We build robot cells for machine shops. We need a raised floor track, a seventh axis, that carries a six-axis arm along a row of machines, so that one arm can tend them all.

1. Volume: 60 a year.
2. Travel 6,500 mm at 1 m/s, reached within 0.6 s.
3. Load on the carriage: 1,000 kg, arm included.
4. Supply it with our standard 400 V arm: 12 kg payload, about 150 kg, 1,600 mm reach to the wrist. Its base takes four M16 screws at 236 x 246 mm and two 12 mm dowels 236 mm apart.
5. The arm's mounting face stands 1,200 to 1,300 mm above the floor, to suit the machine doors.
6. At 1,400 mm height the wrist reaches 600 mm past the aisle on both sides.
7. The track and its cables stay within an aisle 1,500 mm wide and 9 m long. Leave 350 mm clear beneath, between the feet, for sweeping.
8. Total mass up to 3,500 kg, arm included, for the floor slab.
9. No piece longer than 4.5 m on the lorry.
10. Concrete floor, up to 10 mm out of level.
11. Stops repeat within ±0.2 mm along the track.
12. Chips and coolant mist, three shifts, no daily greasing by hand.
13. Fenced cell. Stop functions to PL d, EN ISO 13849-1. An overrun at full speed and load must do no damage.
14. Power and signals come from the robot's cabinet through two size 24B heavy-duty connectors: 400 V servo outputs of 12 A (30 A peak) for the track and 16 A for the arm, and 24 V DC.
15. Cost aim: €30,000 a track, without arm and cabinet.

Our shop has turning, grinding, presses, welding, laser cutting, large and small milling, ovens, printing and paint. Outside firms supply castings, forgings, mouldings, extrusions, gears and standard machine parts.

---

**What 1.4 tonnes at 1 m/s asks for**

1. *Load cases.* A carriage of about 400 kg under the 1,000 kg load gives 1,400 kg moving, or 700 J at 1 m/s. I estimate another 210 J in the motor's rotor, so 910 J in all, as if 1,820 kg moved. Reaching 1 m/s in 0.6 s takes 1,820 x 1.67 = 3.0 kN. If the buffers crush by 50 mm, their mean force is 18 kN and the peak about twice that. I design for 40 kN.

**Getting the arm to door height**

2. *High bed, low carriage.* A low bed with a pedestal on the carriage would also reach the height. But a 600 mm pedestal adds 1,000 kg x 6.1 m/s² x 0.6 m = 3.7 kN m at peak drive force, or 4.7 kN on the end blocks, 780 mm apart. So the bed is high, and the arm's face is at 1,239 mm.

3. *Welded tube on legs.* Two lines of 160 x 160 x 8 mm S355 tube stand on twenty S235 legs of 100 x 100 x 6 mm. With all 13.7 kN on one beam in the middle of a 915 mm span, it sags 0.06 mm (FL³/48EI). Grout in the beams would damp them, but adds about 750 kg to 3,050 kg and breaks the mass limit. The lowest ties leave 400 mm beneath.

4. *Two modules.* The bed is 7,680 mm long, so it splits into 4,000 and 3,680 mm. Two leg stations stand 330 mm apart at the joint. Each beam joint has three M16 screws and a key for height. One dowel, on the rack side, sets the line.

5. *Feet.* Each foot has two M16 levelling screws and two M16 hold-down screws over an anchored 20 mm floor plate. They stand 95 mm outside the leg's axis, within reach from the aisle. The foot can go 12 mm up or 15 mm down.

**A straight guide on a welded frame**

6. *Milled pads.* An 8 mm tube wall is too thin to mill flat and to hold the rail screws. Flat bars 25 mm thick are welded on, and each module is stress-relieved. Seats and joint faces are then milled in one clamping. This costs less than machining a cast bed, and needs no pattern.

7. *Rails and carriage.* Size 35 rails, 870 mm apart, carry six blocks. Each rail comes in two lengths under 4 m, with the joints staggered between the sides. The carriage is a 35 mm S355 plate. Under 9.8 kN at the arm, 100 mm off the middle, a 400 mm strip of it sags about 0.4 mm between the rails; at 25 mm it would sag 1.1 mm.

**Pushing it along**

8. *Rack, not screw.* A ball screw with a 57 mm core over 7 m whirls at about 320 rpm, but a 40 mm lead needs 1,500 rpm. A module 3 helical rack has no such limit. One motor drives it; a second, to take out backlash, would cost too much.

9. *Drive train.* The 24-tooth pinion moves 240 mm a turn: 250 rpm at the pinion, and 2,500 rpm at the motor through 10:1.

| | Needed | Available |
|---|---|---|
| Thrust | 3.0 kN | 4.6 kN rated, 11.2 kN peak |
| Reducer torque | 428 N m at peak | 450 N m nominal |
| Reducer's radial load | 12 kN at peak | 15 kN |

The reducer's spigot sits in a milled slot of the carriage, which takes the thrust. Push screws set the backlash, and four M12 screws then clamp the drive plate.

**Running out of track**

10. *Stops in stages.* A safety sensor limits speed to 200 mm/s over the last 250 mm. An overtravel sensor follows 15 mm past the stroke, and the buffers 20 mm after that. With a brake as strong as the motor's rated torque, a stop from full speed takes 910 J / 4.6 kN + 40 ms x 1 m/s = 0.24 m, against a slow zone of 0.25 m. That is too close to count as shown, with the brake assumed and the rotor estimated: the brake's real torque and delay must be put in, and the zone lengthened if they fall short. Two 500 J buffers take 1,000 J against 910 J.

**Cables, chips and grease**

11. *Chain inside the bed.* Beside the covers, a 410 mm tray would make the track 517 + 410 + 650 = 1,577 mm wide, too much for the aisle. So the chain lies between the beams, fixed near the bed's middle. Chain and arm stand 100 mm off centre, away from the rack. A centred chain would lie over the motor's plugs, and the motor could not be lifted out. The bend radius of 290 mm is 18 times the thickest cable.

12. *Covers and grease.* Twelve equal folded covers reach over the rails. An electric lubricator feeds the six blocks and a felt gear on the rack. A folded guard catches the drips. The rack lies outside the covers' lids, so a brush 60 mm long hangs under the carriage beyond each end of the guard. Whichever way the carriage runs, one of the two sweeps the teeth ahead of both pinion and felt gear.

13. *Connections.* Both 24B sockets sit on a panel under the floor of the chain's trough, with a closed junction box behind it.

**Making, at 60 a year**

- Legs, ties, beams and cross members: sawn tube, no tooling.
- Flanges, tabs, ribs, feet and floor plates: laser-cut plate. Joint faces and holes are finished after welding.
- Pads: flat bar, milled on the module.
- Carriage plate: flame-cut, stress-relieved and milled.
- Drive plate and arm adapter: laser-cut and ground flat; the drive plate's reducer seat is milled.
- Covers, guard, hood, trays and panel: laser-cut and bent.
- Bought: arm, rails, blocks, rack set, brushes, motor, reducer, chain, buffers, sensors, lubricator and connectors.

**Assembly and service**

1. Set out the floor plates, join the modules, level them, then drill the floor through the plates.
2. Fit trough floors, trays, connector panel, the chain's fixed end and the sensors.
3. Lay and clamp the rails; set the rack joints with a gauge rack.
4. Slide on the blocks from the open end; add the carriage, with its brushes on, and the end plates.
5. Lower in the drive, set the backlash, then fit greasing and guard.
6. Lay in the chain, pin and bolt the arm, and close the covers.

For service the motor lifts straight up, and guard and brushes are undone from the deck.

**Check against the brief**

- Volume: not shown. Cutting, bending and welding need jigs but no dies or moulds, but 60 tracks bring 120 modules a year to the oven and the large mill, whose hours have to be worked out.
- Travel: met, 6,500 mm. Speed: 1 m/s in mid-travel; missed towards each end, where the last 250 mm run at 200 mm/s after about 190 mm of braking. Before release the bed must grow by 250 mm at each end, to put the slow zones outside the stroke; at 8.1 + 0.5 = 8.6 m at most it still fits the aisle, but rails, rack, covers and mass have to be worked out again, and the model still lacks this length. Time to speed: met, 0.4 s at rated thrust.
- Load 1,000 kg: met on thrust; to be tested for block life, and for the reducer's bearings under 12 kN radial and 4 kN axial load together.
- Arm interface: met, four M16 at 236 x 246 mm and two 12 mm dowels 236 mm apart. Mounting height: met, 1,224 to 1,251 mm over the levelling range.
- Reach past the aisle at 1,400 mm: met, about 730 mm on the rack side, the worse one.
- Room: met, 1,300 mm wide and about 8.1 m long with the chain's loop. Clear beneath: met, 385 mm at the lowest setting.
- Mass: met, about 3,050 kg from the drawn volumes and the bought parts.
- Longest piece: met, 4,000 mm.
- Floor: met, +12/-15 mm.
- Repeatability: to be tested; it depends on the backlash as set.
- Greasing: met, automatic; refill interval to be tested.
- Chips and coolant mist, three shifts: open. Besides the brushes' wear, the sealing of motor, sensors and sockets has to be confirmed; only the two terminal boxes are specified, as IP65.
- PL d: the sensors are rated for it; the whole stop circuit is to be tested.
- Overrun: to be tested. The buffers take the 910 J with 9% to spare, but only once the drive's torque is cut.
- Supply: met on rating; the connectors are rated for 500 V and 35 A, against 400 V and 30 A at peak. Their contacts still have to be laid out for the junction box's 87 terminals and the earth.
- Cost: not costed; parts and hours must be added up against the €30,000 before release. Tube with milled pads, one motor, short rails and equal covers serve it.

Weak spots:
- The chain's upper run hangs free over 3.4 m at the far end, and its sag needs a test.
- The rack is open to chips from above, and relies on its two brushes. No track may ship until their wear has been tested, as well as how much grease they leave on the teeth.
- Chain and bracket stand to about 1,690 mm behind the arm, and block low work there. The buyer must be asked whether any machine needs it.
- The buffers sit 168 mm above the beams' axis, so the upper M20 end screw takes about 37 kN in a crash.

design.py (build123d, millimetres) builds the pieces and their assembly, and ends with product, the parts list, where each made piece names the folder of its shop programs. Its other words: bodies: what moves as one, the first standing still; joins: how the copies of a body hold; joints: a tree, each at 0 in the pose drawn; stops: copies that meet at the end of a range; loops: pins that close a linkage; couples: gears, screws, belts and cables; cables: drawn only; order: each copy with the way it comes from, and how far; show: about six seconds of the product at work; stands: false if it is held, hung or bolted down; mounted: what a wall, door or bench holds; limp: a chain's hinge; carries: the load of its use; yearly: how many are made in a year; spec: the ratings, loads, sizes and flows of such a product; drives: what moves each axis; tools: tool points with their payload; unit: two parts of one bought reducer or screw; tolerances: datums, sizes and fits that matter, by piece. Part 1 of 4:

FILE: design.py
"""Raised floor track (seventh axis): a welded two-module bed, a rack-driven carriage and a bought six-axis arm."""
import math
from functools import cache

from build123d import *

SIDES = NEAR, FAR = -1, 1
PITCH = {4: 0.7, 6: 1, 8: 1.25, 10: 1.5, 12: 1.75, 16: 2, 20: 2.5}
TAP_DRILL = {4: 3.3, 6: 5, 8: 6.8, 10: 8.5, 12: 10.2, 16: 14, 20: 17.5}
CLEAR = {4: 4.5, 6: 6.6, 8: 9, 10: 11, 12: 13.5, 16: 17.5, 20: 22}
COARSE_M6 = 7  # in sheets that span a weldment
EDGE_BREAK = 0.4  # milled on the open edges of the large plates; small ones are tumbled, and long sheets brushed; all are drawn square
SINK = {6: 13.5, 8: 18.3, 10: 22.8}  # countersinks for ISO 10642
CLINCH_HOLE, BOND_WASHER = 8.7, {6: (6.4, 11, 0.7), 10: (10.5, 18, 0.9)}  # self-clinching nut M6; serrated washers DIN 6798 A, pressed flat

# ---- Bed: two welded modules of five leg stations
MODULES = {"A": (0, 4000, 915), "B": (4000, 3680, 840)}  # start, length, leg pitch
JOINT_X, BED = MODULES["B"][0], sum(m[1] for m in MODULES.values())
STATIONS = {k: [x + length / 2 + pitch * i for i in range(-2, 3)] for k, (x, length, pitch) in MODULES.items()}
BEAM_TUBE, LEG_TUBE, TIE_TUBE = (160, 160, 8), (100, 100, 6), (80, 80, 4)  # width, height, wall
CROSS_TUBE, BEARER_TUBE = (100, 80, 5), (100, 60, 6)
BEAM_Y, BEAM_Z, LEG_Y, TIE_Z = 435, 1035, 475, 440
BEAM_IN, BEAM_OUT = BEAM_Y - BEAM_TUBE[0] / 2, BEAM_Y + BEAM_TUBE[0] / 2
BEAM_LOW, BEAM_TOP = BEAM_Z - BEAM_TUBE[1] / 2, BEAM_Z + BEAM_TUBE[1] / 2
LEG_TOP, TROUGH_Z = BEAM_LOW - CROSS_TUBE[1], BEAM_LOW + BEARER_TUBE[1]
CROSS_TIE_L = 2 * LEG_Y - LEG_TUBE[0]
VENT_D, VENT_AT = 6, 150  # closed tubes breathe in the oven
GUSSET_T = 10
TAB = [(-50, 0), (50, 0), (50, 175), (30, 195), (-30, 195), (-50, 175)]

# ---- Feet, about the leg's axis, y outward
FLOOR_PLATE_T, LEVEL_GAP, FOOT_T = 20, 15, 20
FOOT_Z = FLOOR_PLATE_T + LEVEL_GAP
LEG_LOW = FOOT_Z + FOOT_T
LEG_L = LEG_TOP - LEG_LOW
FLOOR_PLATE = [(-125, -145, 15), (125, -145, 15), (125, 175, 15), (-125, 175, 15)]
FOOT = [(-100, -60, 5), (100, -60, 5), (100, 130, 15), (-100, 130, 15)]
CHEEK = [(-50, 0), (125, 0), (125, 25), (60, 110), (-50, 110)]
GUSSET = [(-95, 0), (95, 0), (95, 50), (50, 150), (-50, 150), (-95, 50)]
ANCHORS, ANCHOR_HOLE = [(x, y) for x in (-100, 100) for y in (-120, 150)], 20  # the 18 mm drill of an M16 chemical anchor passes
JACKS, HOLD_DOWNS, JACK_L, HOLD_L = [(-23, 95), (23, 95)], [(-80, 95), (80, 95)], 70, 80
HOLD_DEPTH = 18  # the hold-down screws stay this deep; their nuts follow the foot, 15 down or 12 up

# ---- Beam flanges, about the beam's axis, y outward; every module end has a drilled one and a tapped one, so that a module can be added
FLANGE_T, FLANGE_STOCK, EAR = 22, 3, 45  # the stock is faced off after welding
FLANGE = [(-80 - EAR, -80, 10), (80, -80, 12), (80, 118, 8), (41, 118, 8), (41, 80, 3), (-80, 80), (-80, 66, 5), (-80 - EAR, 66, 10)]
END_SCREWS, JOINT_DOWEL = [(0, -40), (0, 40)], (-103, -12)  # the keys set the joint's height, and one dowel, on the rack side, its line
JOINT_BOLTS, BOLT_ACCESS = [(-103, -50), (-103, 27), (61, 99)], 25  # two inside the beam, the lower one driven through the bearers; one outside, under the cover
KEY_L, KEY_W, KEY_H, KEYWAY = 80, 16, 10, 5.2  # DIN 6885 A 16 x 10 x 80, crosswise
RIB, RIB_Z = [(0, 0), (90, 0), (90, 15), (30, EAR), (0, EAR)], BEAM_TOP - 26

# ---- Guideway: size 35 profile rails, 34 x 29, M8 at 80; flanged blocks 100 wide, M10 on 82 x 62
RAIL_W, RAIL_H, RAIL_PITCH, RAIL_SINK, GUIDE_H = 34, 29, 80, 12, 48
RAIL_HALF = [(17, 0), (17, 7), (12, 12), (12, 17), (17, 21), (17, 25), (13.5, 29)]
RAIL_JOINTS, RAIL_END_GAP = {FAR: 3920, NEAR: 3760}, 5  # the joints of the two rails are staggered; their outer ends stay clear of the end plates
RAIL_LONG, RAIL_SHORT = (joint - RAIL_END_GAP for joint in RAIL_JOINTS.values())
BLOCK_W, BLOCK_L, BLOCK_STEEL, BLOCK_GAP = 100, 112, 80, 7.5
BLOCK_HOLES = [(x, y) for x in (-31, 31) for y in (-41, 41)]
PAD_LONG, PAD_SHORT = 2000, 1680  # two pads a beam
PAD_T, SEAT_T, PAD_OUT, PAD_IN, RACK_PAD_IN = 25, 20, 36, -44, -74  # y from the rail's axis
SEAT_Z = BEAM_TOP + SEAT_T
PAD_THREAD, PAD_REAM, RACK_PILOT = 12, 14, 7.7  # the racks come with pilot holes for their dowels
CLAMP = [(-20, -10, 2), (20, -10, 2), (20, 10, 2), (-20, 10, 2)]
CLAMP_T, CLAMP_Y, CLAMP_PITCH = 6, -RAIL_W / 2 - 10, 200
CLAMP_XS = {side: range(joint % CLAMP_PITCH, BED, CLAMP_PITCH) for side, joint in RAIL_JOINTS.items()}  # one bridges each rail joint
CLAMP_HOLE, CLAMP_DRAW = 8, 0.5  # the thread lies nearer the rail than the countersink, so that the screw's cone drives the rail against its shoulder
CAP_D, CAP_T, CAP_TIGHT = 14, 3.5, 0.04  # the caps are sold 0.3 over their holes, and are drawn squeezed

# ---- Rack and pinion: module 3, helical, 10 mm pitch along the travel; rack 29 x 29, M8 at 125
MODULE, TOOTH_PITCH, PINION_TEETH, FELT_TEETH, BACKLASH, RATIO = 3, 10, 24, 16, 0.12, 10
HELIX = math.acos(math.pi * MODULE / TOOTH_PITCH)
FLANK = math.atan(math.tan(math.radians(20)) / math.cos(HELIX))
RACK_X, RACK_LONG, RACK_SHORT, RACK_COUNT = 85, 1000, 500, 7  # the pinion stays in mesh on crushed buffers
RACK_H, RACK_BACK, RACK_HOLE, RACK_PITCH, RACK_SINK, RACK_PIN = 29, 26, 17, 125, 9, 35
PITCH_Y = 356
RACKS = [(RACK_X + RACK_LONG * i, RACK_LONG if i < RACK_COUNT else RACK_SHORT) for i in range(RACK_COUNT + 1)]
RACK_SCREWS = [x + RACK_PITCH * (i + 0.5) for x, length in RACKS for i in range(length // RACK_PITCH)]
RACK_DOWELS = [x + d for x, length in RACKS for d in (RACK_PIN, length - RACK_PIN)]
MESH_Z = SEAT_Z + RACK_H / 2
DRIVE_X, DRIVE_Y = 200, PITCH_Y - PINION_TEETH * TOOTH_PITCH / math.tau
FELT_X, FELT_Y, FELT_FEED = 450, PITCH_Y - FELT_TEETH * TOOTH_PITCH / math.tau, 14  # its grease fitting stands over the pump plate

# ---- Covers, end plates and trough
COVER_T, COVER_PITCH, COVER_GAP, COVER_TOP, COVER_LOW, COVER_W = 2, 1280, 1, 1245, 1078, 100
COVER_OUT = BEAM_OUT + COVER_T
COVER_PATH = [(COVER_OUT, COVER_LOW), (COVER_OUT, COVER_TOP), (COVER_OUT - COVER_W, COVER_TOP)]
COVER_L = COVER_PITCH - COVER_GAP
COVER_XS = [COVER_PITCH * (i + 0.5) for i in range(BED // COVER_PITCH)]
SEAMS = [COVER_PITCH * i for i in range(1, BED // COVER_PITCH)]
SKIRT_XS, SKIRT_Z, LID_END, LID_YS = (-540, 0, 540), 1090, 15, (440, 490)
LID_HOLES = [(s * (COVER_PITCH / 2 - LID_END), y) for s in SIDES for y in LID_YS]
STAY_T, STAY_L, STAY_SCREWS, STAY_ACCESS = 6, 100, [(-35, 489), (35, 489)], 15
STAY_PATH = [(479, BEAM_TOP), (BEAM_OUT - 1, BEAM_TOP), (BEAM_OUT - 1, COVER_TOP - COVER_T), (432, COVER_TOP - COVER_T)]
STAY_TAPS = [(s * LID_END, y) for s in SIDES for y in LID_YS]
CLEAT, CLEAT_Y, CLEAT_SCREWS, CLEAT_THREAD = (30, 64, 15), sum(LID_YS) / 2, (-10, 10), 13
CLEAT_Z = COVER_TOP - COVER_T - CLEAT[2] / 2
# two buffers of 500 J stop 1400 kg and the rotor from 1 m/s, 910 J; rail, cleat, cover and carriage leave them room to swell to 96
END_T, BUFFER_D, BUFFER_L, BUFFER_Y, BUFFER_Z, BUFFER_STUD = 25, 70, 70, 390, 1203, 40
END_PLATE = [(-COVER_OUT, BEAM_LOW, 5), (COVER_OUT, BEAM_LOW, 5), (COVER_OUT, COVER_TOP, 8), (BEAM_IN, COVER_TOP, 10), (BEAM_IN, TROUGH_Z, 10),
             (-BEAM_IN, TROUGH_Z, 10), (-BEAM_IN, COVER_TOP, 10), (-COVER_OUT, COVER_TOP, 8)]
END_HOLES = {20: [(s * BEAM_Y, BEAM_Z + z) for s in SIDES for _, z in END_SCREWS], 10: [(s * BUFFER_Y, BUFFER_Z) for s in SIDES],
             6: [(s * CLEAT_Y + y, CLEAT_Z) for s in SIDES for y in CLEAT_SCREWS]}
TROUGH_T, TROUGH_NOTCH = 3, (116, EAR + 2)
TROUGH_SCREWS = [(x, y) for x in (-30, 30) for y in (-335, 0, 335)]
CLIPS, CLIP_T = [(x + TROUGH_SCREWS[0][0], TROUGH_SCREWS[0][1]) for xs in STATIONS.values() for x in xs[1:4]], 1  # hold the switches' cables
# on every bearer, one screw of each floor and tray has a serrated washer on a bare patch, which earths the sheet
BONDS = [(x + TROUGH_SCREWS[-1][0], y) for module, ys in (("A", (0, TROUGH_SCREWS[-1][1])), ("B", (TROUGH_SCREWS[-1][1],))) for x in STATIONS[module] for y in ys]
WINDOW_X, WINDOW_Y, WINDOW, EDGING = 4385, -60, (230, 460, 30), (8, 1.5)  # length, width, corner; the edging's grip and wall

# ---- Cable chain, open, with crossbars: its lower run lies in a tray, its loop hangs past the end of the bed
CHAIN_Y, CHAIN_W, CHAIN_H, CHAIN_R, LINK, LINKS, LINK_BEND, LAP = -100, 400, 90, 290, 150, 33, 30, 12
LAP_IN, LAP_MID, LAP_OUT = CHAIN_W / 2 - 2 * LAP, CHAIN_W / 2 - LAP, CHAIN_W / 2
PIN_D, PIN_BORE, STOP_D, STOP_R, STOP_PLAY, LINK_PLAY = 30, 20, 14, 31, 0.8, 0.15
STOP_GAP = 0.02  # the two stops of each hinge meet as it comes straight; the pre-camber that cancels the upper run's elastic sag is drawn flat
CHAIN_FIXED_X, CHAIN_MOVING_X = 3900, 150
TRAY_T, TRAY_HALF, TRAY_H = 2, CHAIN_W / 2 + 5, 72
TRAYS = {"outer": (5, JOINT_X / 2 - 0.5), "inner": (JOINT_X / 2 + 0.5, JOINT_X - 2)}  # two lengths, which meet on a bearer
TRAY_Z, TRAY_END_HOLES = TROUGH_Z + TROUGH_T, (20, (20, 39, 58))  # from the ends of the walls; over the floor
TRAY_PATH = [(CHAIN_Y - TRAY_HALF, TRAY_Z + TRAY_H), (CHAIN_Y - TRAY_HALF, TRAY_Z), (CHAIN_Y + TRAY_HALF, TRAY_Z), (CHAIN_Y + TRAY_HALF, TRAY_Z + TRAY_H)]
CHAIN_Z = TRAY_Z + TRAY_T + CHAIN_H / 2
SHELF_Z = CHAIN_Z + 2 * CHAIN_R - CHAIN_H / 2
CHAIN_SCREWS, FIXED_SCREW_X, MOVING_SCREW_X, CHAIN_FOOT = (-160, -30, 30, 160), 58, 125, 6  # from the end pins
CHAIN_BOLTS = [(CHAIN_FIXED_X + FIXED_SCREW_X, CHAIN_Y + y) for y in CHAIN_SCREWS]
HOOD_T, HOOD_XS, HOOD_HALF, HOOD_SCREWS = 2, (-105, 45), LAP_OUT + LINK_PLAY + CHAIN_FOOT + 2, [(-10, 28), (28, 28)]  # about the moving end's pin
HOOD_PATH = [(HOOD_HALF, 15), (HOOD_HALF, CHAIN_H / 2 + 2 * HOOD_T), (-HOOD_HALF, CHAIN_H / 2 + 2 * HOOD_T), (-HOOD_HALF, 15)]
# each cable's place across the chain and its diameter: power on the rack side, signals on the other
LANES = {"track power": (130, 14), "earth": (95, 7), "arm power": (60, 16), "arm data": (-60, 16), "24 V": (-95, 8), "track feedback": (-130, 9)}

# ---- Carriage
CARRIAGE_T, CARRIAGE_SEAT, CARRIAGE_HALF, CARRIAGE_ENDS = 35, 3, 490, (115, 1065)  # the ends are the strikers' seats
NOSES, NOSE_HALF, NOSE_ROOT, CARRIAGE_CORNER = (40, 1090), 338, 8, 10  # the middle of the plate passes between the buffers
BLOCK_TOP = SEAT_Z + GUIDE_H
CARRIAGE_LOW = BLOCK_TOP - CARRIAGE_SEAT
DECK = CARRIAGE_LOW + CARRIAGE_T
CARRIAGE_END = lambda nose, end, s: [(nose, s * NOSE_HALF, CARRIAGE_CORNER), (end, s * NOSE_HALF, NOSE_ROOT), (end, s * CARRIAGE_HALF, CARRIAGE_CORNER)]
CARRIAGE_EDGE = lambda ends, s: CARRIAGE_END(NOSES[0], ends[0], s) + CARRIAGE_END(NOSES[1], ends[1], s)[::-1]
CARRIAGE = CARRIAGE_EDGE(CARRIAGE_ENDS, NEAR) + CARRIAGE_EDGE(CARRIAGE_ENDS, FAR)[::-1]
STRIKER, STRIKER_T, STRIKER_Y, STRIKER_SCREWS = (82, 72, 4), 10, 387, [(-20, -4), (20, -4)]  # covers the buffer's whole face, 3 over rail and rack
BLOCK_XS, BLOCK_SINK_D, BLOCK_SINK = (200, 590, 980), 17.5, 11
BLOCK_SCREWS = [(x + u, s * BEAM_Y + v) for x in BLOCK_XS for s in SIDES for u, v in BLOCK_HOLES]
STROKE, TRAVEL = 6500, (BUFFER_L + STRIKER_T - CARRIAGE_ENDS[0], BED - BUFFER_L - STRIKER_T - CARRIAGE_ENDS[1])  # the controller's, from 0; to the buffers
BACK_OFF = 10  # pinion and felt gear go in this far out of mesh
# frame 140 reducer: flange 140 square, spigot 130, M10 on 165
DRIVE_T, REDUCER_W, REDUCER_SINK, REDUCER_SPIGOT, SPIGOT_L, REDUCER_L = 24, 140, 12, 130, 28, 153
DRIVE_FRONT, SLOT_PLAY, REDUCER_SEAT, LEAD_IN = -130, 6, (REDUCER_W + 2, REDUCER_W + 2, 16), 0.5
# centre, length between centres, width; the spigot slides in the first, which is milled H7 and takes the thrust
GEAR_WINDOWS = [((x, y + (SLOT_PLAY / 2 - BACK_OFF) / 2), BACK_OFF + SLOT_PLAY / 2, width) for x, y, width in ((DRIVE_X, DRIVE_Y, REDUCER_SPIGOT), (FELT_X, FELT_Y, 64))]
DRIVE_PLATE = [(-120, DRIVE_FRONT, 10), (120, DRIVE_FRONT, 10), (120, 18, 10), (80, 18, 5), (80, 78, 10), (-80, 78, 10), (-80, 18, 5), (-120, 18, 10)]
DRIVE_SLOTS = [(-103, 0), (103, 0), (-95, -108), (95, -108)]
REDUCER_SCREWS = [(82.5 * math.cos(math.radians(a)), 82.5 * math.sin(math.radians(a))) for a in range(45, 360, 90)]
REDUCER_Z = DECK + DRIVE_T - REDUCER_SINK
SHAFT_D, SHAFT_FROM, SHAFT_L, SPLINE_L, SPLINE_TEETH = 40, 30, 62, 38, 18  # a plain seat, then a spline DIN 5480 W40 x 2 x 18
SHAFT_PLAY = 0.02  # H7/g6: the pinion slides on by hand, with retaining compound in its spline, and the end screw clamps it to the shoulder
PINION_W, PINION_HUB, END_WASHER, END_THREAD = 31, 58, (60, 8), 36
MOTOR_W, MOTOR_FLANGE, MOTOR_SPIGOT, MOTOR_BODY, MOTOR_L = 180, 18, 114.3, 165, 208  # 180 flange, M12 on 200
MOTOR_SHAFT, MOTOR_SHAFT_L, MOTOR_KEY = 35, 79, 10
MOTOR_SCREWS = [(100 * math.cos(math.radians(a)), 100 * math.sin(math.radians(a))) for a in range(45, 360, 90)]
MOTOR_Z, MOTOR_PLUGS = REDUCER_Z + REDUCER_L, {"track power": (-120, 90), "track feedback": (-120, 186)}
PUSH_BLOCK, PUSH_Y, PUSH_SCREWS, PUSH_FIXINGS, PUSH_Z, PUSH_L = (140, 30, 25), 150, (-25, 25), (-55, 55), 13, 70
PUMP_T, PUMP_X, PUMP_SLOTS = 12, -90, [(-28, -54), (28, -54)]  # about the felt gear's axle
PUMP_PLATE, PUMP_SCREWS = [(-128, -72, 8), (45, -72, 8), (45, 62, 8), (-128, 62, 8)], [(0, -47), (0, 47)]
PUMP_D, PUMP_H, PUMP_FOOT = 74, 345, 8
DISTRIBUTOR, DISTRIBUTOR_AT, DISTRIBUTOR_SCREWS, OUTLET_XS, OUTLET_Z = (150, 30, 25), (700, 170), (-65, 65), (-42, -14, 14, 42), 8  # on the deck
GREASE_XS, GREASE_HOLE_D = (305, DISTRIBUTOR_AT[0] + OUTLET_XS[2], 875), 12  # over the rails, one for each block
GUARD_T, GUARD_XS, GUARD_YS, GUARD_LOW, GUARD_LIP, GUARD_RELIEF = 2, (120, 500), (220, 350), 1110, 26, 5  # drip tray round both gears
GUARD_BACK = [(GUARD_YS[0] + GUARD_LIP, CARRIAGE_LOW), (GUARD_YS[0], CARRIAGE_LOW), (GUARD_YS[0], GUARD_LOW), (GUARD_YS[1], GUARD_LOW)]
GUARD_TAIL = 48, GUARD_LOW + 30  # lip and back run on to this x, over this height, to a screw that is clear of the drive plate
GUARD_ENDS = [(GUARD_XS[0], CARRIAGE_LOW - 11), (GUARD_XS[0], GUARD_LOW), (GUARD_XS[1], GUARD_LOW), (GUARD_XS[1], CARRIAGE_LOW - 11)]
GUARD_SCREWS = [(x, GUARD_YS[0] + 15) for x in (62, 345, 483)]  # undone from the deck; the guard then draws out under the nose
# a brush beyond each end of the guard: whichever way the carriage runs, one sweeps the rack ahead of both gears; sizes count from between its screws
BRUSHES, BRUSH_XS, BRUSH_YS, BRUSH_H, BRUSH_SCREWS, BRUSH_INSERT = [(62, 296), (525, 296)], (-15, 45), (-30, 30), 50, (-12, 12), 12
BRUSH_HOLES = [(x, y + v) for x, y in BRUSHES for v in BRUSH_SCREWS]
STRIP, STRIP_AT, STRIP_SCREWS = (380, 25, 6), (310, 366), (-35, 70, 175)  # leaves 10 over the rack: no finger passes
CAM, CAM_AT, CAM_SCREWS, CAM_SINK = (400, 20, 30), (590, -330), (-150, 0, 150), (15, 9)  # keeps a slow-down switch covered until the buffers are crushed
BOX, BOX_AT, BOX_GLANDS, BOX_SCREWS = (150, 120, 70), (915, 260), (-25, 25), [(x, y) for x in (-55, 55) for y in (-70, 70)]
CARRIAGE_EARTH = (480, CHAIN_Y + LANES["earth"][0])
BRACKET_T, BRACKET_W = 5, CHAIN_W - 10
BRACKET_PATH = [(305, SHELF_Z), (230, SHELF_Z), (335, DECK), (430, DECK)]
BRACKET_CHEEK = [(222, SHELF_Z, 3), (305, SHELF_Z, 3), (430, DECK, 3), (327, DECK, 3)]
BRACKET_SCREWS, BRACKET_HOLES, BRACKET_HOLE_D, BRACKET_HOLE_AT = [(400, y) for y in (-165, -15, 165)], range(-125, 126, 50), 32, 0.65
UNDER_THREAD, DOWEL_DEPTH = 16, 18

# ---- Limit switches, earth points, connector panel and junction box
# With 40 ms of delay, the brake alone stops 910 J in 240 mm, within the slow zone; from its 200 mm/s in 16 mm, of the 20 between overtravel switch and buffer.
SLOW_ZONE, OVERTRAVEL = 250, 15  # before and past each end of the stroke
SWITCH_XS = {"A": [CAM_AT[0] - CAM[0] / 2 + x for x in (-OVERTRAVEL, SLOW_ZONE)], "B": [CAM_AT[0] + CAM[0] / 2 + STROKE + x for x in (-SLOW_ZONE, OVERTRAVEL)]}
SWITCH_D, SWITCH_L, SWITCH_GAP, LEDGE_Y, SWITCH_T = 18, 60, 2, -381, 5
SWITCH_Z = CARRIAGE_LOW - CAM[2] - SWITCH_GAP
SWITCH_SLOTS, SWITCH_PLAY, SWITCH_HOLE = [(x, LEDGE_Y - CAM_AT[1]) for x in (-22, 22)], 16, SWITCH_D + 0.5
SWITCH_PLATE = [(-45, -59, 4), (45, -59, 4), (45, -35, 4), (18, 18, 8), (-18, 18, 8), (-45, -35, 4)]
EARTH_XS, LUG_T = {"A": [JOINT_X - 150], "B": [JOINT_X + 150, JOINT_X + 300]}, 2
PANEL_T, PANEL_W, PANEL_X, PANEL_Z = 4, 400, 4740, 940
PANEL_PATH = [(PANEL_X + 45, TROUGH_Z), (PANEL_X, TROUGH_Z), (PANEL_X, PANEL_Z - 60)]
PANEL_BOLTS = [(PANEL_X + 27, y) for y in (-170, 0, 170)]
SOCKET_BACK = PANEL_X + PANEL_T - 16
SOCKET_YS, SOCKET_CUT, SOCKET_SCREWS = (-95, 95), (112, 35, 2), [(y, z) for y in (-65, 65) for z in (-16, 16)]  # size 24B heavy-duty housing
JUNCTION, JUNCTION_WALL, JUNCTION_SCREWS = (200, 380, 120), 1.5, [(y, z) for y in (-180, 180) for z in (-40, 40)]  # behind the panel, with its lid below
GLAND_Z, TERMINAL_XS, GLAND_FLATS = 975, (PANEL_X - 155, PANEL_X - 107), {5: 15, 7: 20, 8: 20, 9: 20, 14: 30, 16: 30}  # M12, M16 and M25 glands, by the cable's diameter
TERMINAL_ROW = [(10, 1), (3.5, 73), (10, 1), (5.2, 14)]  # width and number: earth; signals, brakes and the wrist's motors; earth; the other motors
GLANDS = {"bed earth": (-170, 7), **{f"switch {i}": (-145 + 21 * i, 5) for i in range(4)},
          **{name: (y, LANES[name][1]) for name, y in (("track feedback", -55), ("24 V", -28), ("arm data", 5), ("arm power", 60), ("earth", 95), ("track power", 130))}}

# ---- Arm: its own sizes count from the middle of its base
ARM_X, ARM_Y, ADAPTER_T = 915, CHAIN_Y, 24
ARM_Z = DECK + ADAPTER_T
ADAPTER = [(-152, -210, 12), (152, -210, 12), (152, 210, 12), (-152, 210, 12)]
ADAPTER_SCREWS, ADAPTER_DOWELS = [(x, y) for x in (-120, 0, 120) for y in (-180, 180)], [(-60, -180), (60, 180)]
ARM_BOLTS, ARM_DOWELS, ARM_FLANGE = [(x, y) for x in (-118, 118) for y in (-123, 123)], [(0, -118), (0, 118)], 22
ARM_DOWEL_SEAT, ARM_DOWEL_SLOT = (12.03, 18), 2  # width and depth; a hole in the base locates the arm, and a slot, this much longer, clocks it
J1_Z, J2_X, J2_Z, J3_Z, J4_X, J4_Z, J5_X, J6_X, TOOL_X = 140, 100, 440, 1300, 310, 1460, 725, 820, 850
SHOULDER_GAP, ELBOW_GAP, WRIST_GAP = 86, 90, 75  # half the width inside each fork
ARM_PLUGS, ARM_PLUG_Z, ARM_BACK = {"arm power": 60, "arm data": -60}, 105, -295
# diameter, length, output's stand-out
ACTUATORS = {"large": (190, 110, 6), "shoulder": (200, 140, 6), "elbow": (160, 140, 6), "medium": (130, 105, 6), "small": (80, 44, 4)}
ARM_WALLS, HARNESS_CLAMP = {"turret": 10, "upper arm": 8, "elbow": 6, "forearm": 6, "wrist": 6}, (22, 30, 10)
SHOULDER_R, ELBOW_R, WRIST_R = 108, 86, 64  # the joints' barrels
COVER_PLUGS = {"shoulder": [(68, 346), (68, 445)]}
SCOOP = [(-22, 590, 12), (22, 600, 12), (42, 720, 200), (38, 870, 5), (-14, 740, 200)]  # in the upper arm's flanks
# rows: place along the link, the section's two limits, half its width, corner radius
TURRET = [(141, -142, 142, 142, 141), (195, -142, 142, 142, 130), (250, -147, 154, 149, 100), (310, -148, 178, 150, 70), (380, -128, 208, 150, 50),
          (440, -88, 218, 150, 45), (495, -42, 207, 149, 42), (535, 10, 180, 144, 38), (560, 62, 138, 132, 32)]
UPPER_ARM = [(440, 0, 200, 78, 30), (560, -48, 207, 78, 36), (680, -42, 206, 79, 40), (790, -4, 196, 100, 42), (900, 22, 181, 130, 36),
             (1020, 26, 174, 139, 26), (1150, 23, 177, 139, 20), (1300, 18, 182, 138, 18)]
ELBOW = [(18, 1400, 1515, 50, 45), (40, 1345, 1562, 76, 58), (85, 1310, 1588, 84, 64), (135, 1315, 1588, 84, 68), (185, 1350, 1575, 82, 72)]
ELBOW_CONE = [(175, 120), (183, 128), (215, 123), (275, 95), (J4_X, 78)]
FOREARM = [(311, 1388, 1532, 72, 71), (345, 1393, 1527, 74, 62), (385, 1392, 1528, 104, 46), (430, 1390, 1530, 122, 32), (500, 1390, 1530, 124, 26),
           (570, 1390, 1530, 124, 24), (645, 1392, 1528, 124, 22), (725, 1395, 1525, 123, 20)]
# covers: two circles (x, z, radius) and their hull; the face that they lie on; thickness
ARM_COVERS = {"shoulder": ((15, 335, 88), (J2_X, J2_Z, 78), 140, 17), "upper arm": ((J2_X, 1035, 60), (J2_X, J3_Z, 76), 132, 22),
              "elbow": ((78, 1462, 38), (92, 1470, 38), 74, 14), "forearm": ((478, J4_Z, 52), (J5_X, J4_Z, 58), 120, 17)}


# ======================================================================================== features and sketches
class Bore(BasePartObject):
    """A stepped hole that runs down from its place: (diameter, depth), ...; point is the height of the drill's cone over its diameter."""

    def __init__(self, *steps, point=0, mode=Mode.SUBTRACT):
        rim, top = [(0, 0)], 0
        for d, depth in steps:
            rim, top = rim + [(d / 2, -top), (d / 2, -depth)], depth
        rim.append((0, -top - point * steps[-1][0]))
        super().__init__(Solid.revolve(Face(Wire.make_polygon([(r, 0, z) for r, z in rim])), 360, Axis.Z), mode=mode)


class Boss(Bore):
    """A turned form that hangs down from its place."""

    def __init__(self, *steps):
        super().__init__(*steps, mode=Mode.ADD)


class Tapped(Bore):
    """A blind metric thread, drilled three pitches deeper."""

    def __init__(self, size, depth):
        super().__init__((size, depth), (TAP_DRILL[size], depth + 3 * PITCH[size]), point=0.3)


class Slab(Box):
    """A box between limits."""

    def __init__(self, xs, ys, zs, mode=Mode.ADD):
        low, size = [min(v) for v in (xs, ys, zs)], [max(v) - min(v) for v in (xs, ys, zs)]
        BasePartObject.__init__(self, Solid.make_box(*size, Plane(tuple(low))), mode=mode)


def facing(x, y, z, way):
    """A place whose z axis points the given way."""
    return Location(Plane((x, y, z), z_dir=way))


UP, DOWN, LEFT, RIGHT, FRONT, BACK = (0, 0, 1), (0, 0, -1), (-1, 0, 0), (1, 0, 0), (0, -1, 0), (0, 1, 0)


def outline(corners, plane=Plane.XY):
    """A face through corners (x, y) or (x, y, radius)."""
    area = sum(a[0] * b[1] - a[1] * b[0] for a, b in zip(corners, corners[1:] + corners[:1]))
    with BuildSketch(plane) as face:
        Polygon(*[c[:2] for c in (corners if area > 0 else corners[::-1])], align=None)
        for x, y, radius in (c for c in corners if len(c) > 2):
            fillet(face.vertices().sort_by_distance((x, y, 0))[0], radius)
    return face.sketch


def rounded(width, height, radius, x=0, y=0):
    return [(x + u * width / 2, y + v * height / 2, radius) for u, v in ((-1, -1), (1, -1), (1, 1), (-1, 1))]


def folded(path, thickness):
    """The section of a folded sheet whose outside follows the path, turning left; the inner bend radius is one thickness."""
    normals = [Vector(a[1] - b[1], b[0] - a[0]).normalized() for a, b in zip(path, path[1:])]
    inner = [Vector(*p) + (a + b) * (thickness / (1 + a.dot(b))) for p, a, b in zip(path, normals[:1] + normals, normals + normals[-1:])]
    bent = lambda points, radius: [tuple(p)[:2] + (radius,) * (0 < i < len(points) - 1) for i, p in enumerate(points)]
    return bent(path, 2 * thickness) + bent(inner[::-1], thickness)


def helical_teeth(teeth, width):
    """An involute wheel of the rack's module and helix, about z = 0, with a tooth toward +y."""
    pitch = teeth * TOOTH_PITCH / math.tau
    base, root, tip = pitch * math.cos(FLANK), pitch - 1.25 * MODULE, pitch + MODULE
    involute = lambda r: math.tan(a := math.acos(base / max(r, base))) - a
    half = lambda r: (TOOTH_PITCH / 2 - BACKLASH) / 2 / pitch + involute(pitch) - involute(r)
    polar = lambda r, a: (r * math.cos(a), r * math.sin(a))
    twist, radii = width * math.tan(HELIX) / pitch, (root, (base + pitch) / 2 + 0.8, tip)
    with BuildSketch(Plane.XY.offset(-width / 2)) as section:
        with BuildLine():
            for a in (math.pi / 2 + twist / 2 + math.tau * i / teeth for i in range(teeth)):
                Spline(*[polar(r, a - half(r)) for r in (root, base, *radii[1:])])
                Line(polar(tip, a - half(tip)), polar(tip, a + half(tip)))
                Spline(*[polar(r, a + half(r)) for r in (*radii[:0:-1], base, root)])
                Line(polar(root, a + half(root)), polar(root, a + math.tau / teeth - half(root)))
        make_face()
    return Solid.extrude_linear_with_rotation(section.face().moved(Pos(0, 0, -width / 2)), (0, 0, 0), (0, 0, width), -math.degrees(twist))


def flat_piece(corners, thickness, holes=()):
    """A plate on z = 0 with through holes: (diameter, places), ..."""
    with BuildPart() as plate:
        extrude(outline(corners), thickness)
        for d, places in holes:
            with Locations(*places):
                Hole(d / 2)
    return plate.part


def tube_section(tube):
    """A cold-formed hollow section across x, EN 10219: its outer corners are two walls round."""
    width, height, wall = tube
    with BuildSketch(Plane.YZ) as section:
        RectangleRounded(width, height, 2 * wall)
        RectangleRounded(width - 2 * wall, height - 2 * wall, wall, mode=Mode.SUBTRACT)
    return section.sketch


def vented_tube(tube, length):
    with BuildPart() as piece:
        extrude(tube_section(tube), length / 2, both=True)
        with Locations(facing(VENT_AT, 0, -tube[1] / 2, DOWN)):
            Bore((VENT_D, tube[2]))
    return piece.part


# ======================================================================================== the welded modules
def beam_span(module):
    start, length, _ = MODULES[module]
    return start + FLANGE_T, start + length - FLANGE_T


def beam_holes(module, side):
    """Tapped holes, about the beam's axis: place, the way that the face looks, thread."""
    start, end = beam_span(module)
    top = lambda x, y, size: ((x, y - side * BEAM_Y, BEAM_TUBE[1] / 2), UP, size)
    holes = [((x + u, side * BEAM_TUBE[0] / 2, SKIRT_Z - BEAM_Z), (0, side, 0), 6) for x in COVER_XS for u in SKIRT_XS]
    holes += [top(x + u, side * y, 8) for x in SEAMS for u, y in STAY_SCREWS]
    if side == NEAR:
        holes += [top(x + u, LEDGE_Y, 6) for x in SWITCH_XS[module] for u, _ in SWITCH_SLOTS] + [top(x, LEDGE_Y, 6) for x in EARTH_XS[module]]
    return [h for h in holes if start < h[0][0] < end]


def make_beam(module, side):
    start, end = beam_span(module)
    with BuildPart() as beam:
        extrude(Pos(start, 0, 0) * tube_section(BEAM_TUBE), end - start)
        for size in (6, 8):
            with Locations(*[facing(*p, way) for p, way, d in beam_holes(module, side) if d == size]):
                Bore((size, BEAM_TUBE[2]))
    return beam.part


def flange_layout(hand):
    """Outline, bolts and dowel; the tapped flange, hand -1, is the mirror image of the drilled one."""
    return [[(x, hand * y, *radius) for x, y, *radius in points] for points in (FLANGE, JOINT_BOLTS, [JOINT_DOWEL])]


def make_beam_flange(hand):
    corners, bolts, dowel = flange_layout(hand)
    with BuildPart() as flange:
        extrude(outline(corners), FLANGE_T)
        for d, places in ((20, END_SCREWS), (CLEAR[16] if hand > 0 else 16, bolts), (16, dowel)):
            with Locations(*places):
                Hole(d / 2)
        with BuildSketch(Plane.XY.offset(FLANGE_T)):
            SlotOverall(KEY_L, KEY_W)
        extrude(amount=-KEYWAY, mode=Mode.SUBTRACT)
    return flange.part


def make_flange_rib():
    return flat_piece(RIB, GUSSET_T)


def make_cross_member():
    return vented_tube(CROSS_TUBE, 2 * BEAM_OUT)


def bearer_access():
    """Holes through both walls, in line with the joint's lower bolts: place, and the way that the face looks."""
    y, z = JOINT_BOLTS[0]
    return [((s * (BEAM_Y + y), way * BEARER_TUBE[0] / 2, BEAM_Z + z - TROUGH_Z + BEARER_TUBE[1] / 2), (0, way, 0)) for s in SIDES for way in SIDES]


def make_trough_bearer():
    with BuildPart() as bearer:
        extrude(tube_section(BEARER_TUBE), BEAM_IN, both=True)
        with Locations(*[(y, x, BEARER_TUBE[1] / 2) for x, y in TROUGH_SCREWS]):
            Bore((6, BEARER_TUBE[2]))
        with Locations(*[facing(*place, way) for place, way in bearer_access()]):
            Bore((BOLT_ACCESS, BEARER_TUBE[2]))
    return bearer.part


def make_leg():
    return vented_tube(LEG_TUBE, LEG_L)


def tie_length(module):
    return MODULES[module][2] - LEG_TUBE[0]


def make_tie(module):
    return vented_tube(TIE_TUBE, tie_length(module))


def make_cross_tie():
    return vented_tube(TIE_TUBE, CROSS_TIE_L)


def make_leg_tab():
    return flat_piece(TAB, GUSSET_T)


def make_foot_cheek():
    return flat_piece(CHEEK, GUSSET_T)


def make_foot_gusset():
    return flat_piece(GUSSET, GUSSET_T)


def make_foot_plate():
    return flat_piece(FOOT, FOOT_T, [(16, JACKS), (CLEAR[16], HOLD_DOWNS)])


def make_floor_plate():
    return flat_piece(FLOOR_PLATE, FLOOR_PLATE_T, [(16, HOLD_DOWNS), (ANCHOR_HOLE, ANCHORS)])


def pitched(length, pitch):
    """Holes at a pitch, half a pitch from the start."""
    return [pitch * (i + 0.5) for i in range(int(length / pitch))]


def pad_seats(with_rack):
    """The y limits of each milled seat; the shoulder stands at the second."""
    return [(RACK_PAD_IN, PITCH_Y + RACK_BACK - BEAM_Y)] * with_rack + [(PAD_IN, RAIL_W / 2)]


def pad_holes(length, with_rack):
    """About the pad's middle: M8 for rail and rack, M6 for the clamps, the rack's dowels."""
    start, y = (BED - length if length == PAD_SHORT else PAD_LONG), PITCH_Y + RACK_HOLE - BEAM_Y
    under_rack = lambda xs: [(x - start - length / 2, y) for x in xs if start < x < start + length] * with_rack
    screws = [(x - length / 2, 0) for x in pitched(length, RAIL_PITCH)] + under_rack(RACK_SCREWS)
    side = FAR if with_rack else NEAR
    clamps = sorted((side * (x - start - length / 2), CLAMP_Y + CLAMP_DRAW) for x in CLAMP_XS[side] if start < x < start + length)
    return screws, clamps, under_rack(RACK_DOWELS)


def make_pad(length, with_rack):
    screws, clamps, dowels = pad_holes(length, with_rack)
    xs, seats = (-length / 2, length / 2), pad_seats(with_rack)
    with BuildPart() as pad:
        Slab(xs, (seats[0][0], PAD_OUT), (0, PAD_T))
        for ys in seats:
            Slab(xs, ys, (SEAT_T, PAD_T), mode=Mode.SUBTRACT)
        for size, places in ((8, screws), (6, clamps)):
            with Locations(*[(x, y, SEAT_T) for x, y in places]):
                Tapped(size, PAD_THREAD)
        if dowels:
            with Locations(*[(x, y, SEAT_T) for x, y in dowels]):
                Bore((8, PAD_REAM), point=0.3)
    return pad.part


# ======================================================================================== what is screwed to the bed
def make_rail_clamp():
    with BuildPart() as clamp:
        extrude(outline(CLAMP), CLAMP_T)
        with Locations((0, 0, CLAMP_T)):
            CounterSinkHole(CLAMP_HOLE / 2, SINK[6] / 2, counter_sink_angle=90)
    return clamp.part


def make_end_plate():
    return flat_piece(END_PLATE, END_T, [(CLEAR[size], places) for size, places in END_HOLES.items()])


def make_cover():
    with BuildPart() as cover:
        extrude(outline(folded(COVER_PATH, COVER_T), Plane.YZ), COVER_L / 2, both=True)
        with Locations(*[(x, y, COVER_TOP) for x, y in LID_HOLES], *[facing(x, COVER_OUT, SKIRT_Z, BACK) for x in SKIRT_XS]):
            Bore((COARSE_M6, COVER_T))
    return cover.part


def make_cover_stay():
    top = STAY_PATH[-1][1]
    with BuildPart() as stay:
        extrude(outline(folded(STAY_PATH, STAY_T), Plane.YZ), STAY_L / 2, both=True)
        with Locations(*[(x, y, top) for x, y in STAY_TAPS]):
            Bore((6, STAY_T))
        with Locations(*[(x, y, top) for x, y in STAY_SCREWS]):
            Bore((STAY_ACCESS, STAY_T), (CLEAR[8], top - BEAM_TOP))
    return stay.part


def make_cover_cleat():
    with BuildPart() as cleat:
        Box(*CLEAT)
        with Locations(*[(0, y - CLEAT_Y) for y in LID_YS]):
            Hole(3)
        with Locations(*[facing(-CLEAT[0] / 2, y, 0, LEFT) for y in CLEAT_SCREWS]):
            Tapped(6, CLEAT_THREAD)
    return cleat.part


def trough_outline(module):
    start, length, _ = MODULES[module]
    (x, y), edge = TROUGH_NOTCH, BEAM_IN - 2
    end = lambda at, way: [(at + way * x, way * edge, 3), (at + way * x, way * (edge - y), 3), (at + way, way * (edge - y), 3),
                           (at + way, way * (y - edge), 3), (at + way * x, way * (y - edge), 3), (at + way * x, -way * edge, 3)]
    return end(start, 1) + end(start + length, -1)


def trough_holes(module):
    screws = [(x + u, y) for x in STATIONS[module] for u, y in TROUGH_SCREWS]
    return [(COARSE_M6, screws), (CLEAR[8], CHAIN_BOLTS if module == "A" else [(x, CHAIN_Y + y) for x, y in PANEL_BOLTS])]


def cable_window(grow=0.0):
    length, width, corner = WINDOW
    return rounded(length + 2 * grow, width + 2 * grow, corner + grow, WINDOW_X, WINDOW_Y)


def make_trough_floor(module):
    with BuildPart() as floor:
        add(flat_piece(trough_outline(module), TROUGH_T, trough_holes(module)))
        if module == "B":
            extrude(outline(cable_window()), TROUGH_T, mode=Mode.SUBTRACT)
    return floor.part


def tray_holes(start, end):
    holes = [(d, [(x, y) for x, y in places if start < x < end and abs(y - CHAIN_Y) < TRAY_HALF]) for d, places in trough_holes("A")]
    return [(d, places) for d, places in holes if places]


def tray_wall_holes(start, end):
    inset, heights = TRAY_END_HOLES
    return [((x, CHAIN_Y + s * TRAY_HALF, TRAY_Z + z), (0, s, 0)) for x in (start + inset, end - inset) for s in SIDES for z in heights]


def make_chain_tray(start, end):
    with BuildPart() as tray:
        extrude(outline(folded(TRAY_PATH, TRAY_T), Plane.YZ.offset(start)), end - start)
        for d, places in tray_holes(start, end):
            with Locations(*[(x, y, TRAY_Z + TRAY_T) for x, y in places]):
                Bore((d, TRAY_T))
        with Locations(*[facing(*place, way) for place, way in tray_wall_holes(start, end)]):
            Bore((COARSE_M6, TRAY_T))
    return tray.part


def slotted(corners, thickness, holes, slots, width, play, angle):
    with BuildPart() as plate:
        add(flat_piece(corners, thickness, holes))
        with BuildSketch():
            with Locations(*slots):
                SlotCenterToCenter(play, width, rotation=angle)
        extrude(amount=thickness, mode=Mode.SUBTRACT)
    return plate.part


def make_switch_bracket():
    return slotted(SWITCH_PLATE, SWITCH_T, [(SWITCH_HOLE, [(0, 0)])], SWITCH_SLOTS, CLEAR[6], SWITCH_PLAY, 0)


def make_connector_panel():
    """Its y runs along the bed."""
    with BuildPart() as panel:
        extrude(outline(folded(PANEL_PATH, PANEL_T), Plane.YZ), PANEL_W / 2, both=True)
        with Locations(*[(y, x, TROUGH_Z) for x, y in PANEL_BOLTS]):
            Bore((CLEAR[8], PANEL_T))
        for y in SOCKET_YS:
            extrude(outline(rounded(*SOCKET_CUT, y, PANEL_Z), Plane.XZ.offset(-PANEL_X)), -PANEL_T, mode=Mode.SUBTRACT)
        with Locations(*[facing(y + u, PANEL_X, PANEL_Z + v, FRONT) for y in SOCKET_YS for u, v in SOCKET_SCREWS]):
            Bore((4, PANEL_T))
        with Locations(*[facing(y, PANEL_X, PANEL_Z + z, FRONT) for y, z in JUNCTION_SCREWS]):
            Bore((CLEAR[6], PANEL_T))
    return panel.part


# ======================================================================================== the carriage
def about(centre, places):
    return [(centre[0] + x, centre[1] + y) for x, y in places]


def along(centre, xs):
    return about(centre, [(x, 0) for x in xs])


DECK_TAPS = {16: about((ARM_X, ARM_Y), ADAPTER_SCREWS), 12: about((DRIVE_X, DRIVE_Y), DRIVE_SLOTS),
             10: along((DRIVE_X, PUSH_Y), PUSH_FIXINGS) + about((0, CHAIN_Y), BRACKET_SCREWS)}  # through
DECK_BLIND = {8: about((FELT_X, FELT_Y), PUMP_SLOTS), 6: about(BOX_AT, BOX_SCREWS) + [CARRIAGE_EARTH] + along(DISTRIBUTOR_AT, DISTRIBUTOR_SCREWS)}
UNDER_BLIND = {8: along(CAM_AT, CAM_SCREWS), 6: along(STRIP_AT, STRIP_SCREWS)}
DECK_HOLES = {GREASE_HOLE_D: [(x, s * BEAM_Y) for x in GREASE_XS for s in SIDES], CLEAR[6]: GUARD_SCREWS + BRUSH_HOLES}
STRIKER_TAPS = [((x, s * STRIKER_Y + y, BUFFER_Z + z - CARRIAGE_LOW), (way, 0, 0)) for x, way in zip(CARRIAGE_ENDS, SIDES) for s in SIDES for y, z in STRIKER_SCREWS]
DECK_DOWELS = about((ARM_X, ARM_Y), ADAPTER_DOWELS)


def make_carriage_plate():
    with BuildPart() as plate:
        extrude(outline(CARRIAGE), CARRIAGE_T)
        with BuildSketch():
            for centre, length, width in GEAR_WINDOWS:
                with Locations(centre):
                    SlotCenterToCenter(length, width, rotation=90)
        extrude(amount=CARRIAGE_T, mode=Mode.SUBTRACT)
        for side in SIDES:  # block seats; the rack side's shoulder is the reference
            Slab(CARRIAGE_ENDS, (side * seat_edge(side), side * CARRIAGE_HALF), (0, CARRIAGE_SEAT), mode=Mode.SUBTRACT)
        with Locations(*[(x, y, CARRIAGE_T) for x, y in BLOCK_SCREWS]):
            Bore((BLOCK_SINK_D, BLOCK_SINK), (CLEAR[10], CARRIAGE_T))
        with Locations(*[(x, y, CARRIAGE_T) for x, y in DECK_DOWELS]):
            Bore((12, DOWEL_DEPTH), point=0.3)
        for d, places in (*DECK_TAPS.items(), *DECK_HOLES.items()):
            with Locations(*[(x, y, CARRIAGE_T) for x, y in places]):
                Bore((d, CARRIAGE_T))
        for holes, z, way in ((DECK_BLIND, CARRIAGE_T, UP), (UNDER_BLIND, 0, DOWN)):
            for size, places in holes.items():
                with Locations(*[facing(x, y, z, way) for x, y in places]):
                    Tapped(size, UNDER_THREAD)
        with Locations(*[facing(*place, way) for place, way in STRIKER_TAPS]):
            Tapped(8, UNDER_THREAD)
    return plate.part


def make_striker():
    with BuildPart() as striker:
        extrude(outline(rounded(*STRIKER)), STRIKER_T)
        with Locations(*[(x, y, STRIKER_T) for x, y in STRIKER_SCREWS]):
            CounterSinkHole(CLEAR[8] / 2, SINK[8] / 2, counter_sink_angle=90)
    return striker.part


def seat_edge(side):
    return BEAM_Y - BLOCK_W / 2 - (side == NEAR)


def make_drive_plate():
    with BuildPart() as plate:
        add(slotted(DRIVE_PLATE, DRIVE_T, [(REDUCER_SPIGOT, [(0, 0)])], DRIVE_SLOTS, CLEAR[12], SLOT_PLAY, 90))
        extrude(outline(rounded(*REDUCER_SEAT), Plane.XY.offset(DRIVE_T)), -REDUCER_SINK, mode=Mode.SUBTRACT)
        with Locations(*[facing(x, y, 0, DOWN) for x, y in REDUCER_SCREWS]):
            CounterSinkHole(CLEAR[10] / 2, SINK[10] / 2, counter_sink_angle=90)
        chamfer([e for e in plate.edges().filter_by(GeomType.CIRCLE) if abs(e.radius - REDUCER_SPIGOT / 2) < 0.01 and e.center().Z > 1], LEAD_IN)
    return plate.part


def make_push_block():
    with BuildPart() as block:
        Box(*PUSH_BLOCK, align=(Align.CENTER, Align.CENTER, Align.MIN))
        with Locations(*[(x, 0) for x in PUSH_FIXINGS]):
            Hole(CLEAR[10] / 2)
        with Locations(*[facing(x, 0, PUSH_Z, FRONT) for x in PUSH_SCREWS]):
            Hole(5)
    return block.part


def make_pump_plate():
    return slotted(PUMP_PLATE, PUMP_T, [(10, [(0, 0)]), (6, about((PUMP_X, 0), PUMP_SCREWS))], PUMP_SLOTS, CLEAR[8], SLOT_PLAY, 90)


def make_gear_guard():
    with BuildPart() as guard:
        extrude(outline(folded(GUARD_BACK, GUARD_T), Plane.YZ.offset(GUARD_XS[0] + GUARD_RELIEF)), GUARD_XS[1] - GUARD_XS[0] - 2 * GUARD_RELIEF)
        extrude(outline(folded(GUARD_BACK[:2] + [(GUARD_YS[0], GUARD_TAIL[1])], GUARD_T), Plane.YZ.offset(GUARD_TAIL[0])), GUARD_XS[0] + GUARD_RELIEF - GUARD_TAIL[0])
        extrude(outline(folded(GUARD_ENDS, GUARD_T), Plane.XZ.offset(-GUARD_YS[1])), GUARD_YS[1] - GUARD_YS[0] - GUARD_RELIEF)
        with Locations(*[(x, y, CARRIAGE_LOW) for x, y in GUARD_SCREWS]):
            Bore((CLINCH_HOLE, GUARD_T))
    return guard.part


def make_rack_brush():
    """Hangs from its top face; the bristles are drawn as a block that ends at the teeth's tips, but are 7 longer and spread into the gaps."""
    with BuildPart() as brush:
        Slab(BRUSH_XS, BRUSH_YS, (-BRUSH_H, 0))
        Slab(BRUSH_XS, (0, PITCH_Y - MODULE - 0.5 - BRUSHES[0][1]), (SEAT_Z - CARRIAGE_LOW, SEAT_Z + RACK_H - CARRIAGE_LOW))
        with Locations(*[(0, y) for y in BRUSH_SCREWS]):
            Bore((6, BRUSH_INSERT + 2))
    return brush.part


def make_finger_strip():
    with BuildPart() as strip:
        Box(*STRIP, align=(Align.CENTER, Align.CENTER, Align.MIN))
        with Locations(*[(x, 0, STRIP[2]) for x in STRIP_SCREWS]):
            CounterSinkHole(CLEAR[6] / 2, SINK[6] / 2, counter_sink_angle=90)
    return strip.part

def make_switch_cam():
    with BuildPart() as cam:
        Box(*CAM, align=(Align.CENTER, Align.CENTER, Align.MIN))
        with Locations(*[(x, 0, CAM[2]) for x in CAM_SCREWS]):
            Bore(CAM_SINK, (CLEAR[8], CAM[2]))
    return cam.part


def make_arm_adapter():
    return flat_piece(ADAPTER, ADAPTER_T, [(CLEAR[16], ADAPTER_SCREWS), (16, ARM_BOLTS), (12, ADAPTER_DOWELS + ARM_DOWELS)])


def bracket_holes():
    """Diameter, place on the outside, and the way that the face looks; y runs along the bed."""
    top, low = Vector(0, *BRACKET_PATH[1]), Vector(0, *BRACKET_PATH[2])
    web, out = top + (low - top) * BRACKET_HOLE_AT, (low - top).normalized().cross(Vector(RIGHT))
    return ([(CLEAR[8], (x, CHAIN_MOVING_X + MOVING_SCREW_X, SHELF_Z), UP) for x in CHAIN_SCREWS] + [(CLEAR[10], (-y, x, DECK), DOWN) for x, y in BRACKET_SCREWS]
            + [(BRACKET_HOLE_D, (x, web.Y, web.Z), tuple(out)) for x in BRACKET_HOLES])


def make_chain_bracket():
    with BuildPart() as bracket:
        extrude(outline(folded(BRACKET_PATH, BRACKET_T), Plane.YZ), BRACKET_W / 2, both=True)
        for d, place, way in bracket_holes():
            with Locations(facing(*place, way)):
                Bore((d, BRACKET_T))
    return bracket.part


def make_bracket_cheek():
    return flat_piece(BRACKET_CHEEK, BRACKET_T)


def hood_holes(half=HOOD_HALF):
    return [((x, s * half, z), (0, s, 0)) for x, z in HOOD_SCREWS for s in SIDES]


def make_chain_hood():
    with BuildPart() as hood:
        extrude(outline(folded(HOOD_PATH, HOOD_T), Plane.YZ.offset(HOOD_XS[0])), HOOD_XS[1] - HOOD_XS[0])
        with Locations(*[facing(*place, way) for place, way in hood_holes()]):
            Bore((CLEAR[6], HOOD_T))
    return hood.part


# ======================================================================================== bought: fasteners
HEADS = {4: (7, 3), 6: (10, 5), 8: (13, 6), 10: (16, 8), 12: (18, 10), 16: (24, 14), 20: (30, 17)}  # ISO 4762: head, key
SUNK_HEADS = {6: (13.4, 4), 8: (17.9, 5), 10: (22.4, 6)}  # ISO 10642: head, key
HEXAGONS = {8: (13, 5.3, 6.8), 10: (16, 6.4, 8.4), 12: (18, 7.5, 10.8), 16: (24, 10, 14.8)}  # across flats, head, nut
WASHERS = {8: (8.4, 16, 1.6), 10: (10.5, 20, 2), 12: (13, 24, 2.5), 16: (17, 30, 3)}  # ISO 7089


def hexagon(flats, z=0):
    with BuildSketch(Plane.XY.offset(z)) as face:
        RegularPolygon(flats / 2, 6, major_radius=False)
    return face.sketch


def make_cap_screw(size, length):
    head, key = HEADS[size]
    with BuildPart() as screw:
        with Locations((0, 0, size)):
            Boss((head, size), (size, size + length))
        extrude(hexagon(key, size), -0.55 * size, mode=Mode.SUBTRACT)
    return screw.part


def make_button_screw(length):
    with BuildPart() as screw:
        revolve(outline([(0, -length), (3, -length), (3, 0), (5.25, 0), (5.25, 0.5), (4.4, 2), (2.6, 3.3), (0, 3.3)], Plane.XZ), Axis.Z)
        extrude(hexagon(4, 3.3), -2.2, mode=Mode.SUBTRACT)
    return screw.part


def sunk(size):
    """How far a countersunk head lies under the face."""
    return SINK[size] / 2 - SUNK_HEADS[size][0] / 2


def make_sunk_screw(size, length):
    head, key = SUNK_HEADS[size]
    with BuildPart() as screw:
        revolve(outline([(0, -length), (size / 2, -length), (size / 2, (size - head) / 2), (head / 2, 0), (0, 0)], Plane.XZ), Axis.Z)
        extrude(hexagon(key), -0.4 * size, mode=Mode.SUBTRACT)
    return screw.part


def make_bolt(size, length):
    with BuildPart() as bolt:
        extrude(hexagon(HEXAGONS[size][0]), HEXAGONS[size][1])
        Boss((size, length))
    return bolt.part


def make_nut(size, flats=None, height=None):
    with BuildPart() as nut:
        extrude(hexagon(flats or HEXAGONS[size][0]), height or HEXAGONS[size][2])
        Hole(size / 2)
    return nut.part


def make_lock_nut(size):
    """ISO 7040, with the collar that holds its nylon ring."""
    flats, _, height = HEXAGONS[size]
    with BuildPart() as nut:
        extrude(hexagon(flats), height)
        Cylinder(0.45 * flats, height + 0.3 * size, align=(Align.CENTER, Align.CENTER, Align.MIN))
        Hole(size / 2)
    return nut.part


def make_clinch_nut():
    with BuildPart() as nut:
        with Locations((0, 0, 4)):
            Boss((11, 4), (CLINCH_HOLE, 4.9))
        Hole(3)
    return nut.part


def make_ring(bore, outside, thickness):
    with BuildPart() as ring:
        Cylinder(outside / 2, thickness, align=(Align.CENTER, Align.CENTER, Align.MIN))
        if bore:
            Hole(bore / 2)
    return ring.part


def make_dowel(d, length):
    """m6, driven into reamed H7 holes; the plain ones are drawn at their nominal size."""
    with BuildPart() as dowel:
        Cylinder(d / 2, length, align=(Align.CENTER, Align.CENTER, Align.MIN))
        chamfer(dowel.edges().filter_by(GeomType.CIRCLE), 0.8)
    return dowel.part


def make_pull_dowel():
    """ISO 8735, 8 m6, with an M5 thread to draw it by."""
    with BuildPart() as dowel:
        add(make_dowel(8.01, 40))
        with Locations((0, 0, 40)):
            Bore((5, 8), (4.2, 12), point=0.3)
    return dowel.part


def make_key(width, height, length):
    with BuildPart() as key:
        with BuildSketch():
            SlotOverall(length - 0.2, width - 0.02)
        extrude(amount=height / 2, both=True)
    return key.part


def make_anchor():
    """Stud, washer and nut; the 125 mm that are bonded into the floor are left off."""
    with BuildPart() as anchor:
        with Locations((0, 0, 26)):
            Boss((16, 23), (30, 26), (16, 26 + FLOOR_PLATE_T))
        extrude(hexagon(HEXAGONS[16][0], 3), HEXAGONS[16][2])
    return anchor.part


def make_earth_lug():
    with BuildPart() as lug:
        Cylinder(7, LUG_T, align=(Align.CENTER, Align.CENTER, Align.MIN))
        Slab((0, 14), (-4, 4), (0, LUG_T))
        with Locations(facing(28, 0, 4.5, RIGHT)):
            Boss((8.8, 16))
            Bore((7, 12))
        Hole(CLEAR[6] / 2)
    return lug.part


def make_cable_clip():
    with BuildPart() as clip:
        extrude(outline([(-7, 0), (7, 0), (7, 6.5), (23, 6.5), (23, 0), (24, 0), (24, 7.5, 2), (6, 7.5, 2), (6, CLIP_T), (-7, CLIP_T)], Plane.YZ), 7, both=True)
        Hole(CLEAR[6] / 2)
    return clip.part


def make_window_edging():
    grip, wall = EDGING
    with BuildPart() as edging:
        extrude(outline(cable_window(grip), Plane.XY.offset(-wall)), TROUGH_T + 2 * wall)
        extrude(outline(cable_window(-wall), Plane.XY.offset(-wall)), TROUGH_T + 2 * wall, mode=Mode.SUBTRACT)
        extrude(outline(cable_window(grip + 1)) - outline(cable_window()), TROUGH_T, mode=Mode.SUBTRACT)
    return edging.part


# ======================================================================================== bought: guideway and drive
def rail_profile(play=0.0):
    half = [(y + play, z + play * (1 if z > 24 or 0 < z < 14 else -1 if z else 0)) for y, z in RAIL_HALF]
    return outline(half + [(-y, z) for y, z in half[::-1]], Plane.YZ)


def make_rail(length):
    """From its jointed end along +x."""
    with BuildPart() as rail:
        extrude(rail_profile(), length)
        with Locations(*[(x, 0, RAIL_H) for x in pitched(length + RAIL_END_GAP, RAIL_PITCH)]):
            Bore((CAP_D, RAIL_SINK), (CLEAR[8], RAIL_H))
    return rail.part


def make_runner_block():
    """Steel body, ball returns with seals and scrapers, and a grease nipple."""
    half = [(35, BLOCK_GAP), (35, 27), (BLOCK_W / 2, 30), (BLOCK_W / 2, GUIDE_H)]
    with BuildPart() as block:
        extrude(outline(half + [(-y, z) for y, z in half[::-1]], Plane.YZ), BLOCK_STEEL / 2, both=True)
        for length, width, top in ((BLOCK_L - 6, 68, GUIDE_H - 1), (BLOCK_L, 64, GUIDE_H - 3)):
            extrude(outline(rounded(width, top - BLOCK_GAP - 0.5, 3, 0, (top + BLOCK_GAP + 0.5) / 2), Plane.YZ), length / 2, both=True)
        with Locations(facing(BLOCK_L / 2 + 12, 0, 38, RIGHT)):
            Boss((6.5, 7), (10, 12))
        extrude(rail_profile(0.05), BLOCK_L, both=True, mode=Mode.SUBTRACT)
        with Locations(*[(x, y, GUIDE_H) for x, y in BLOCK_HOLES]):
            Bore((10, 24))
    return block.part
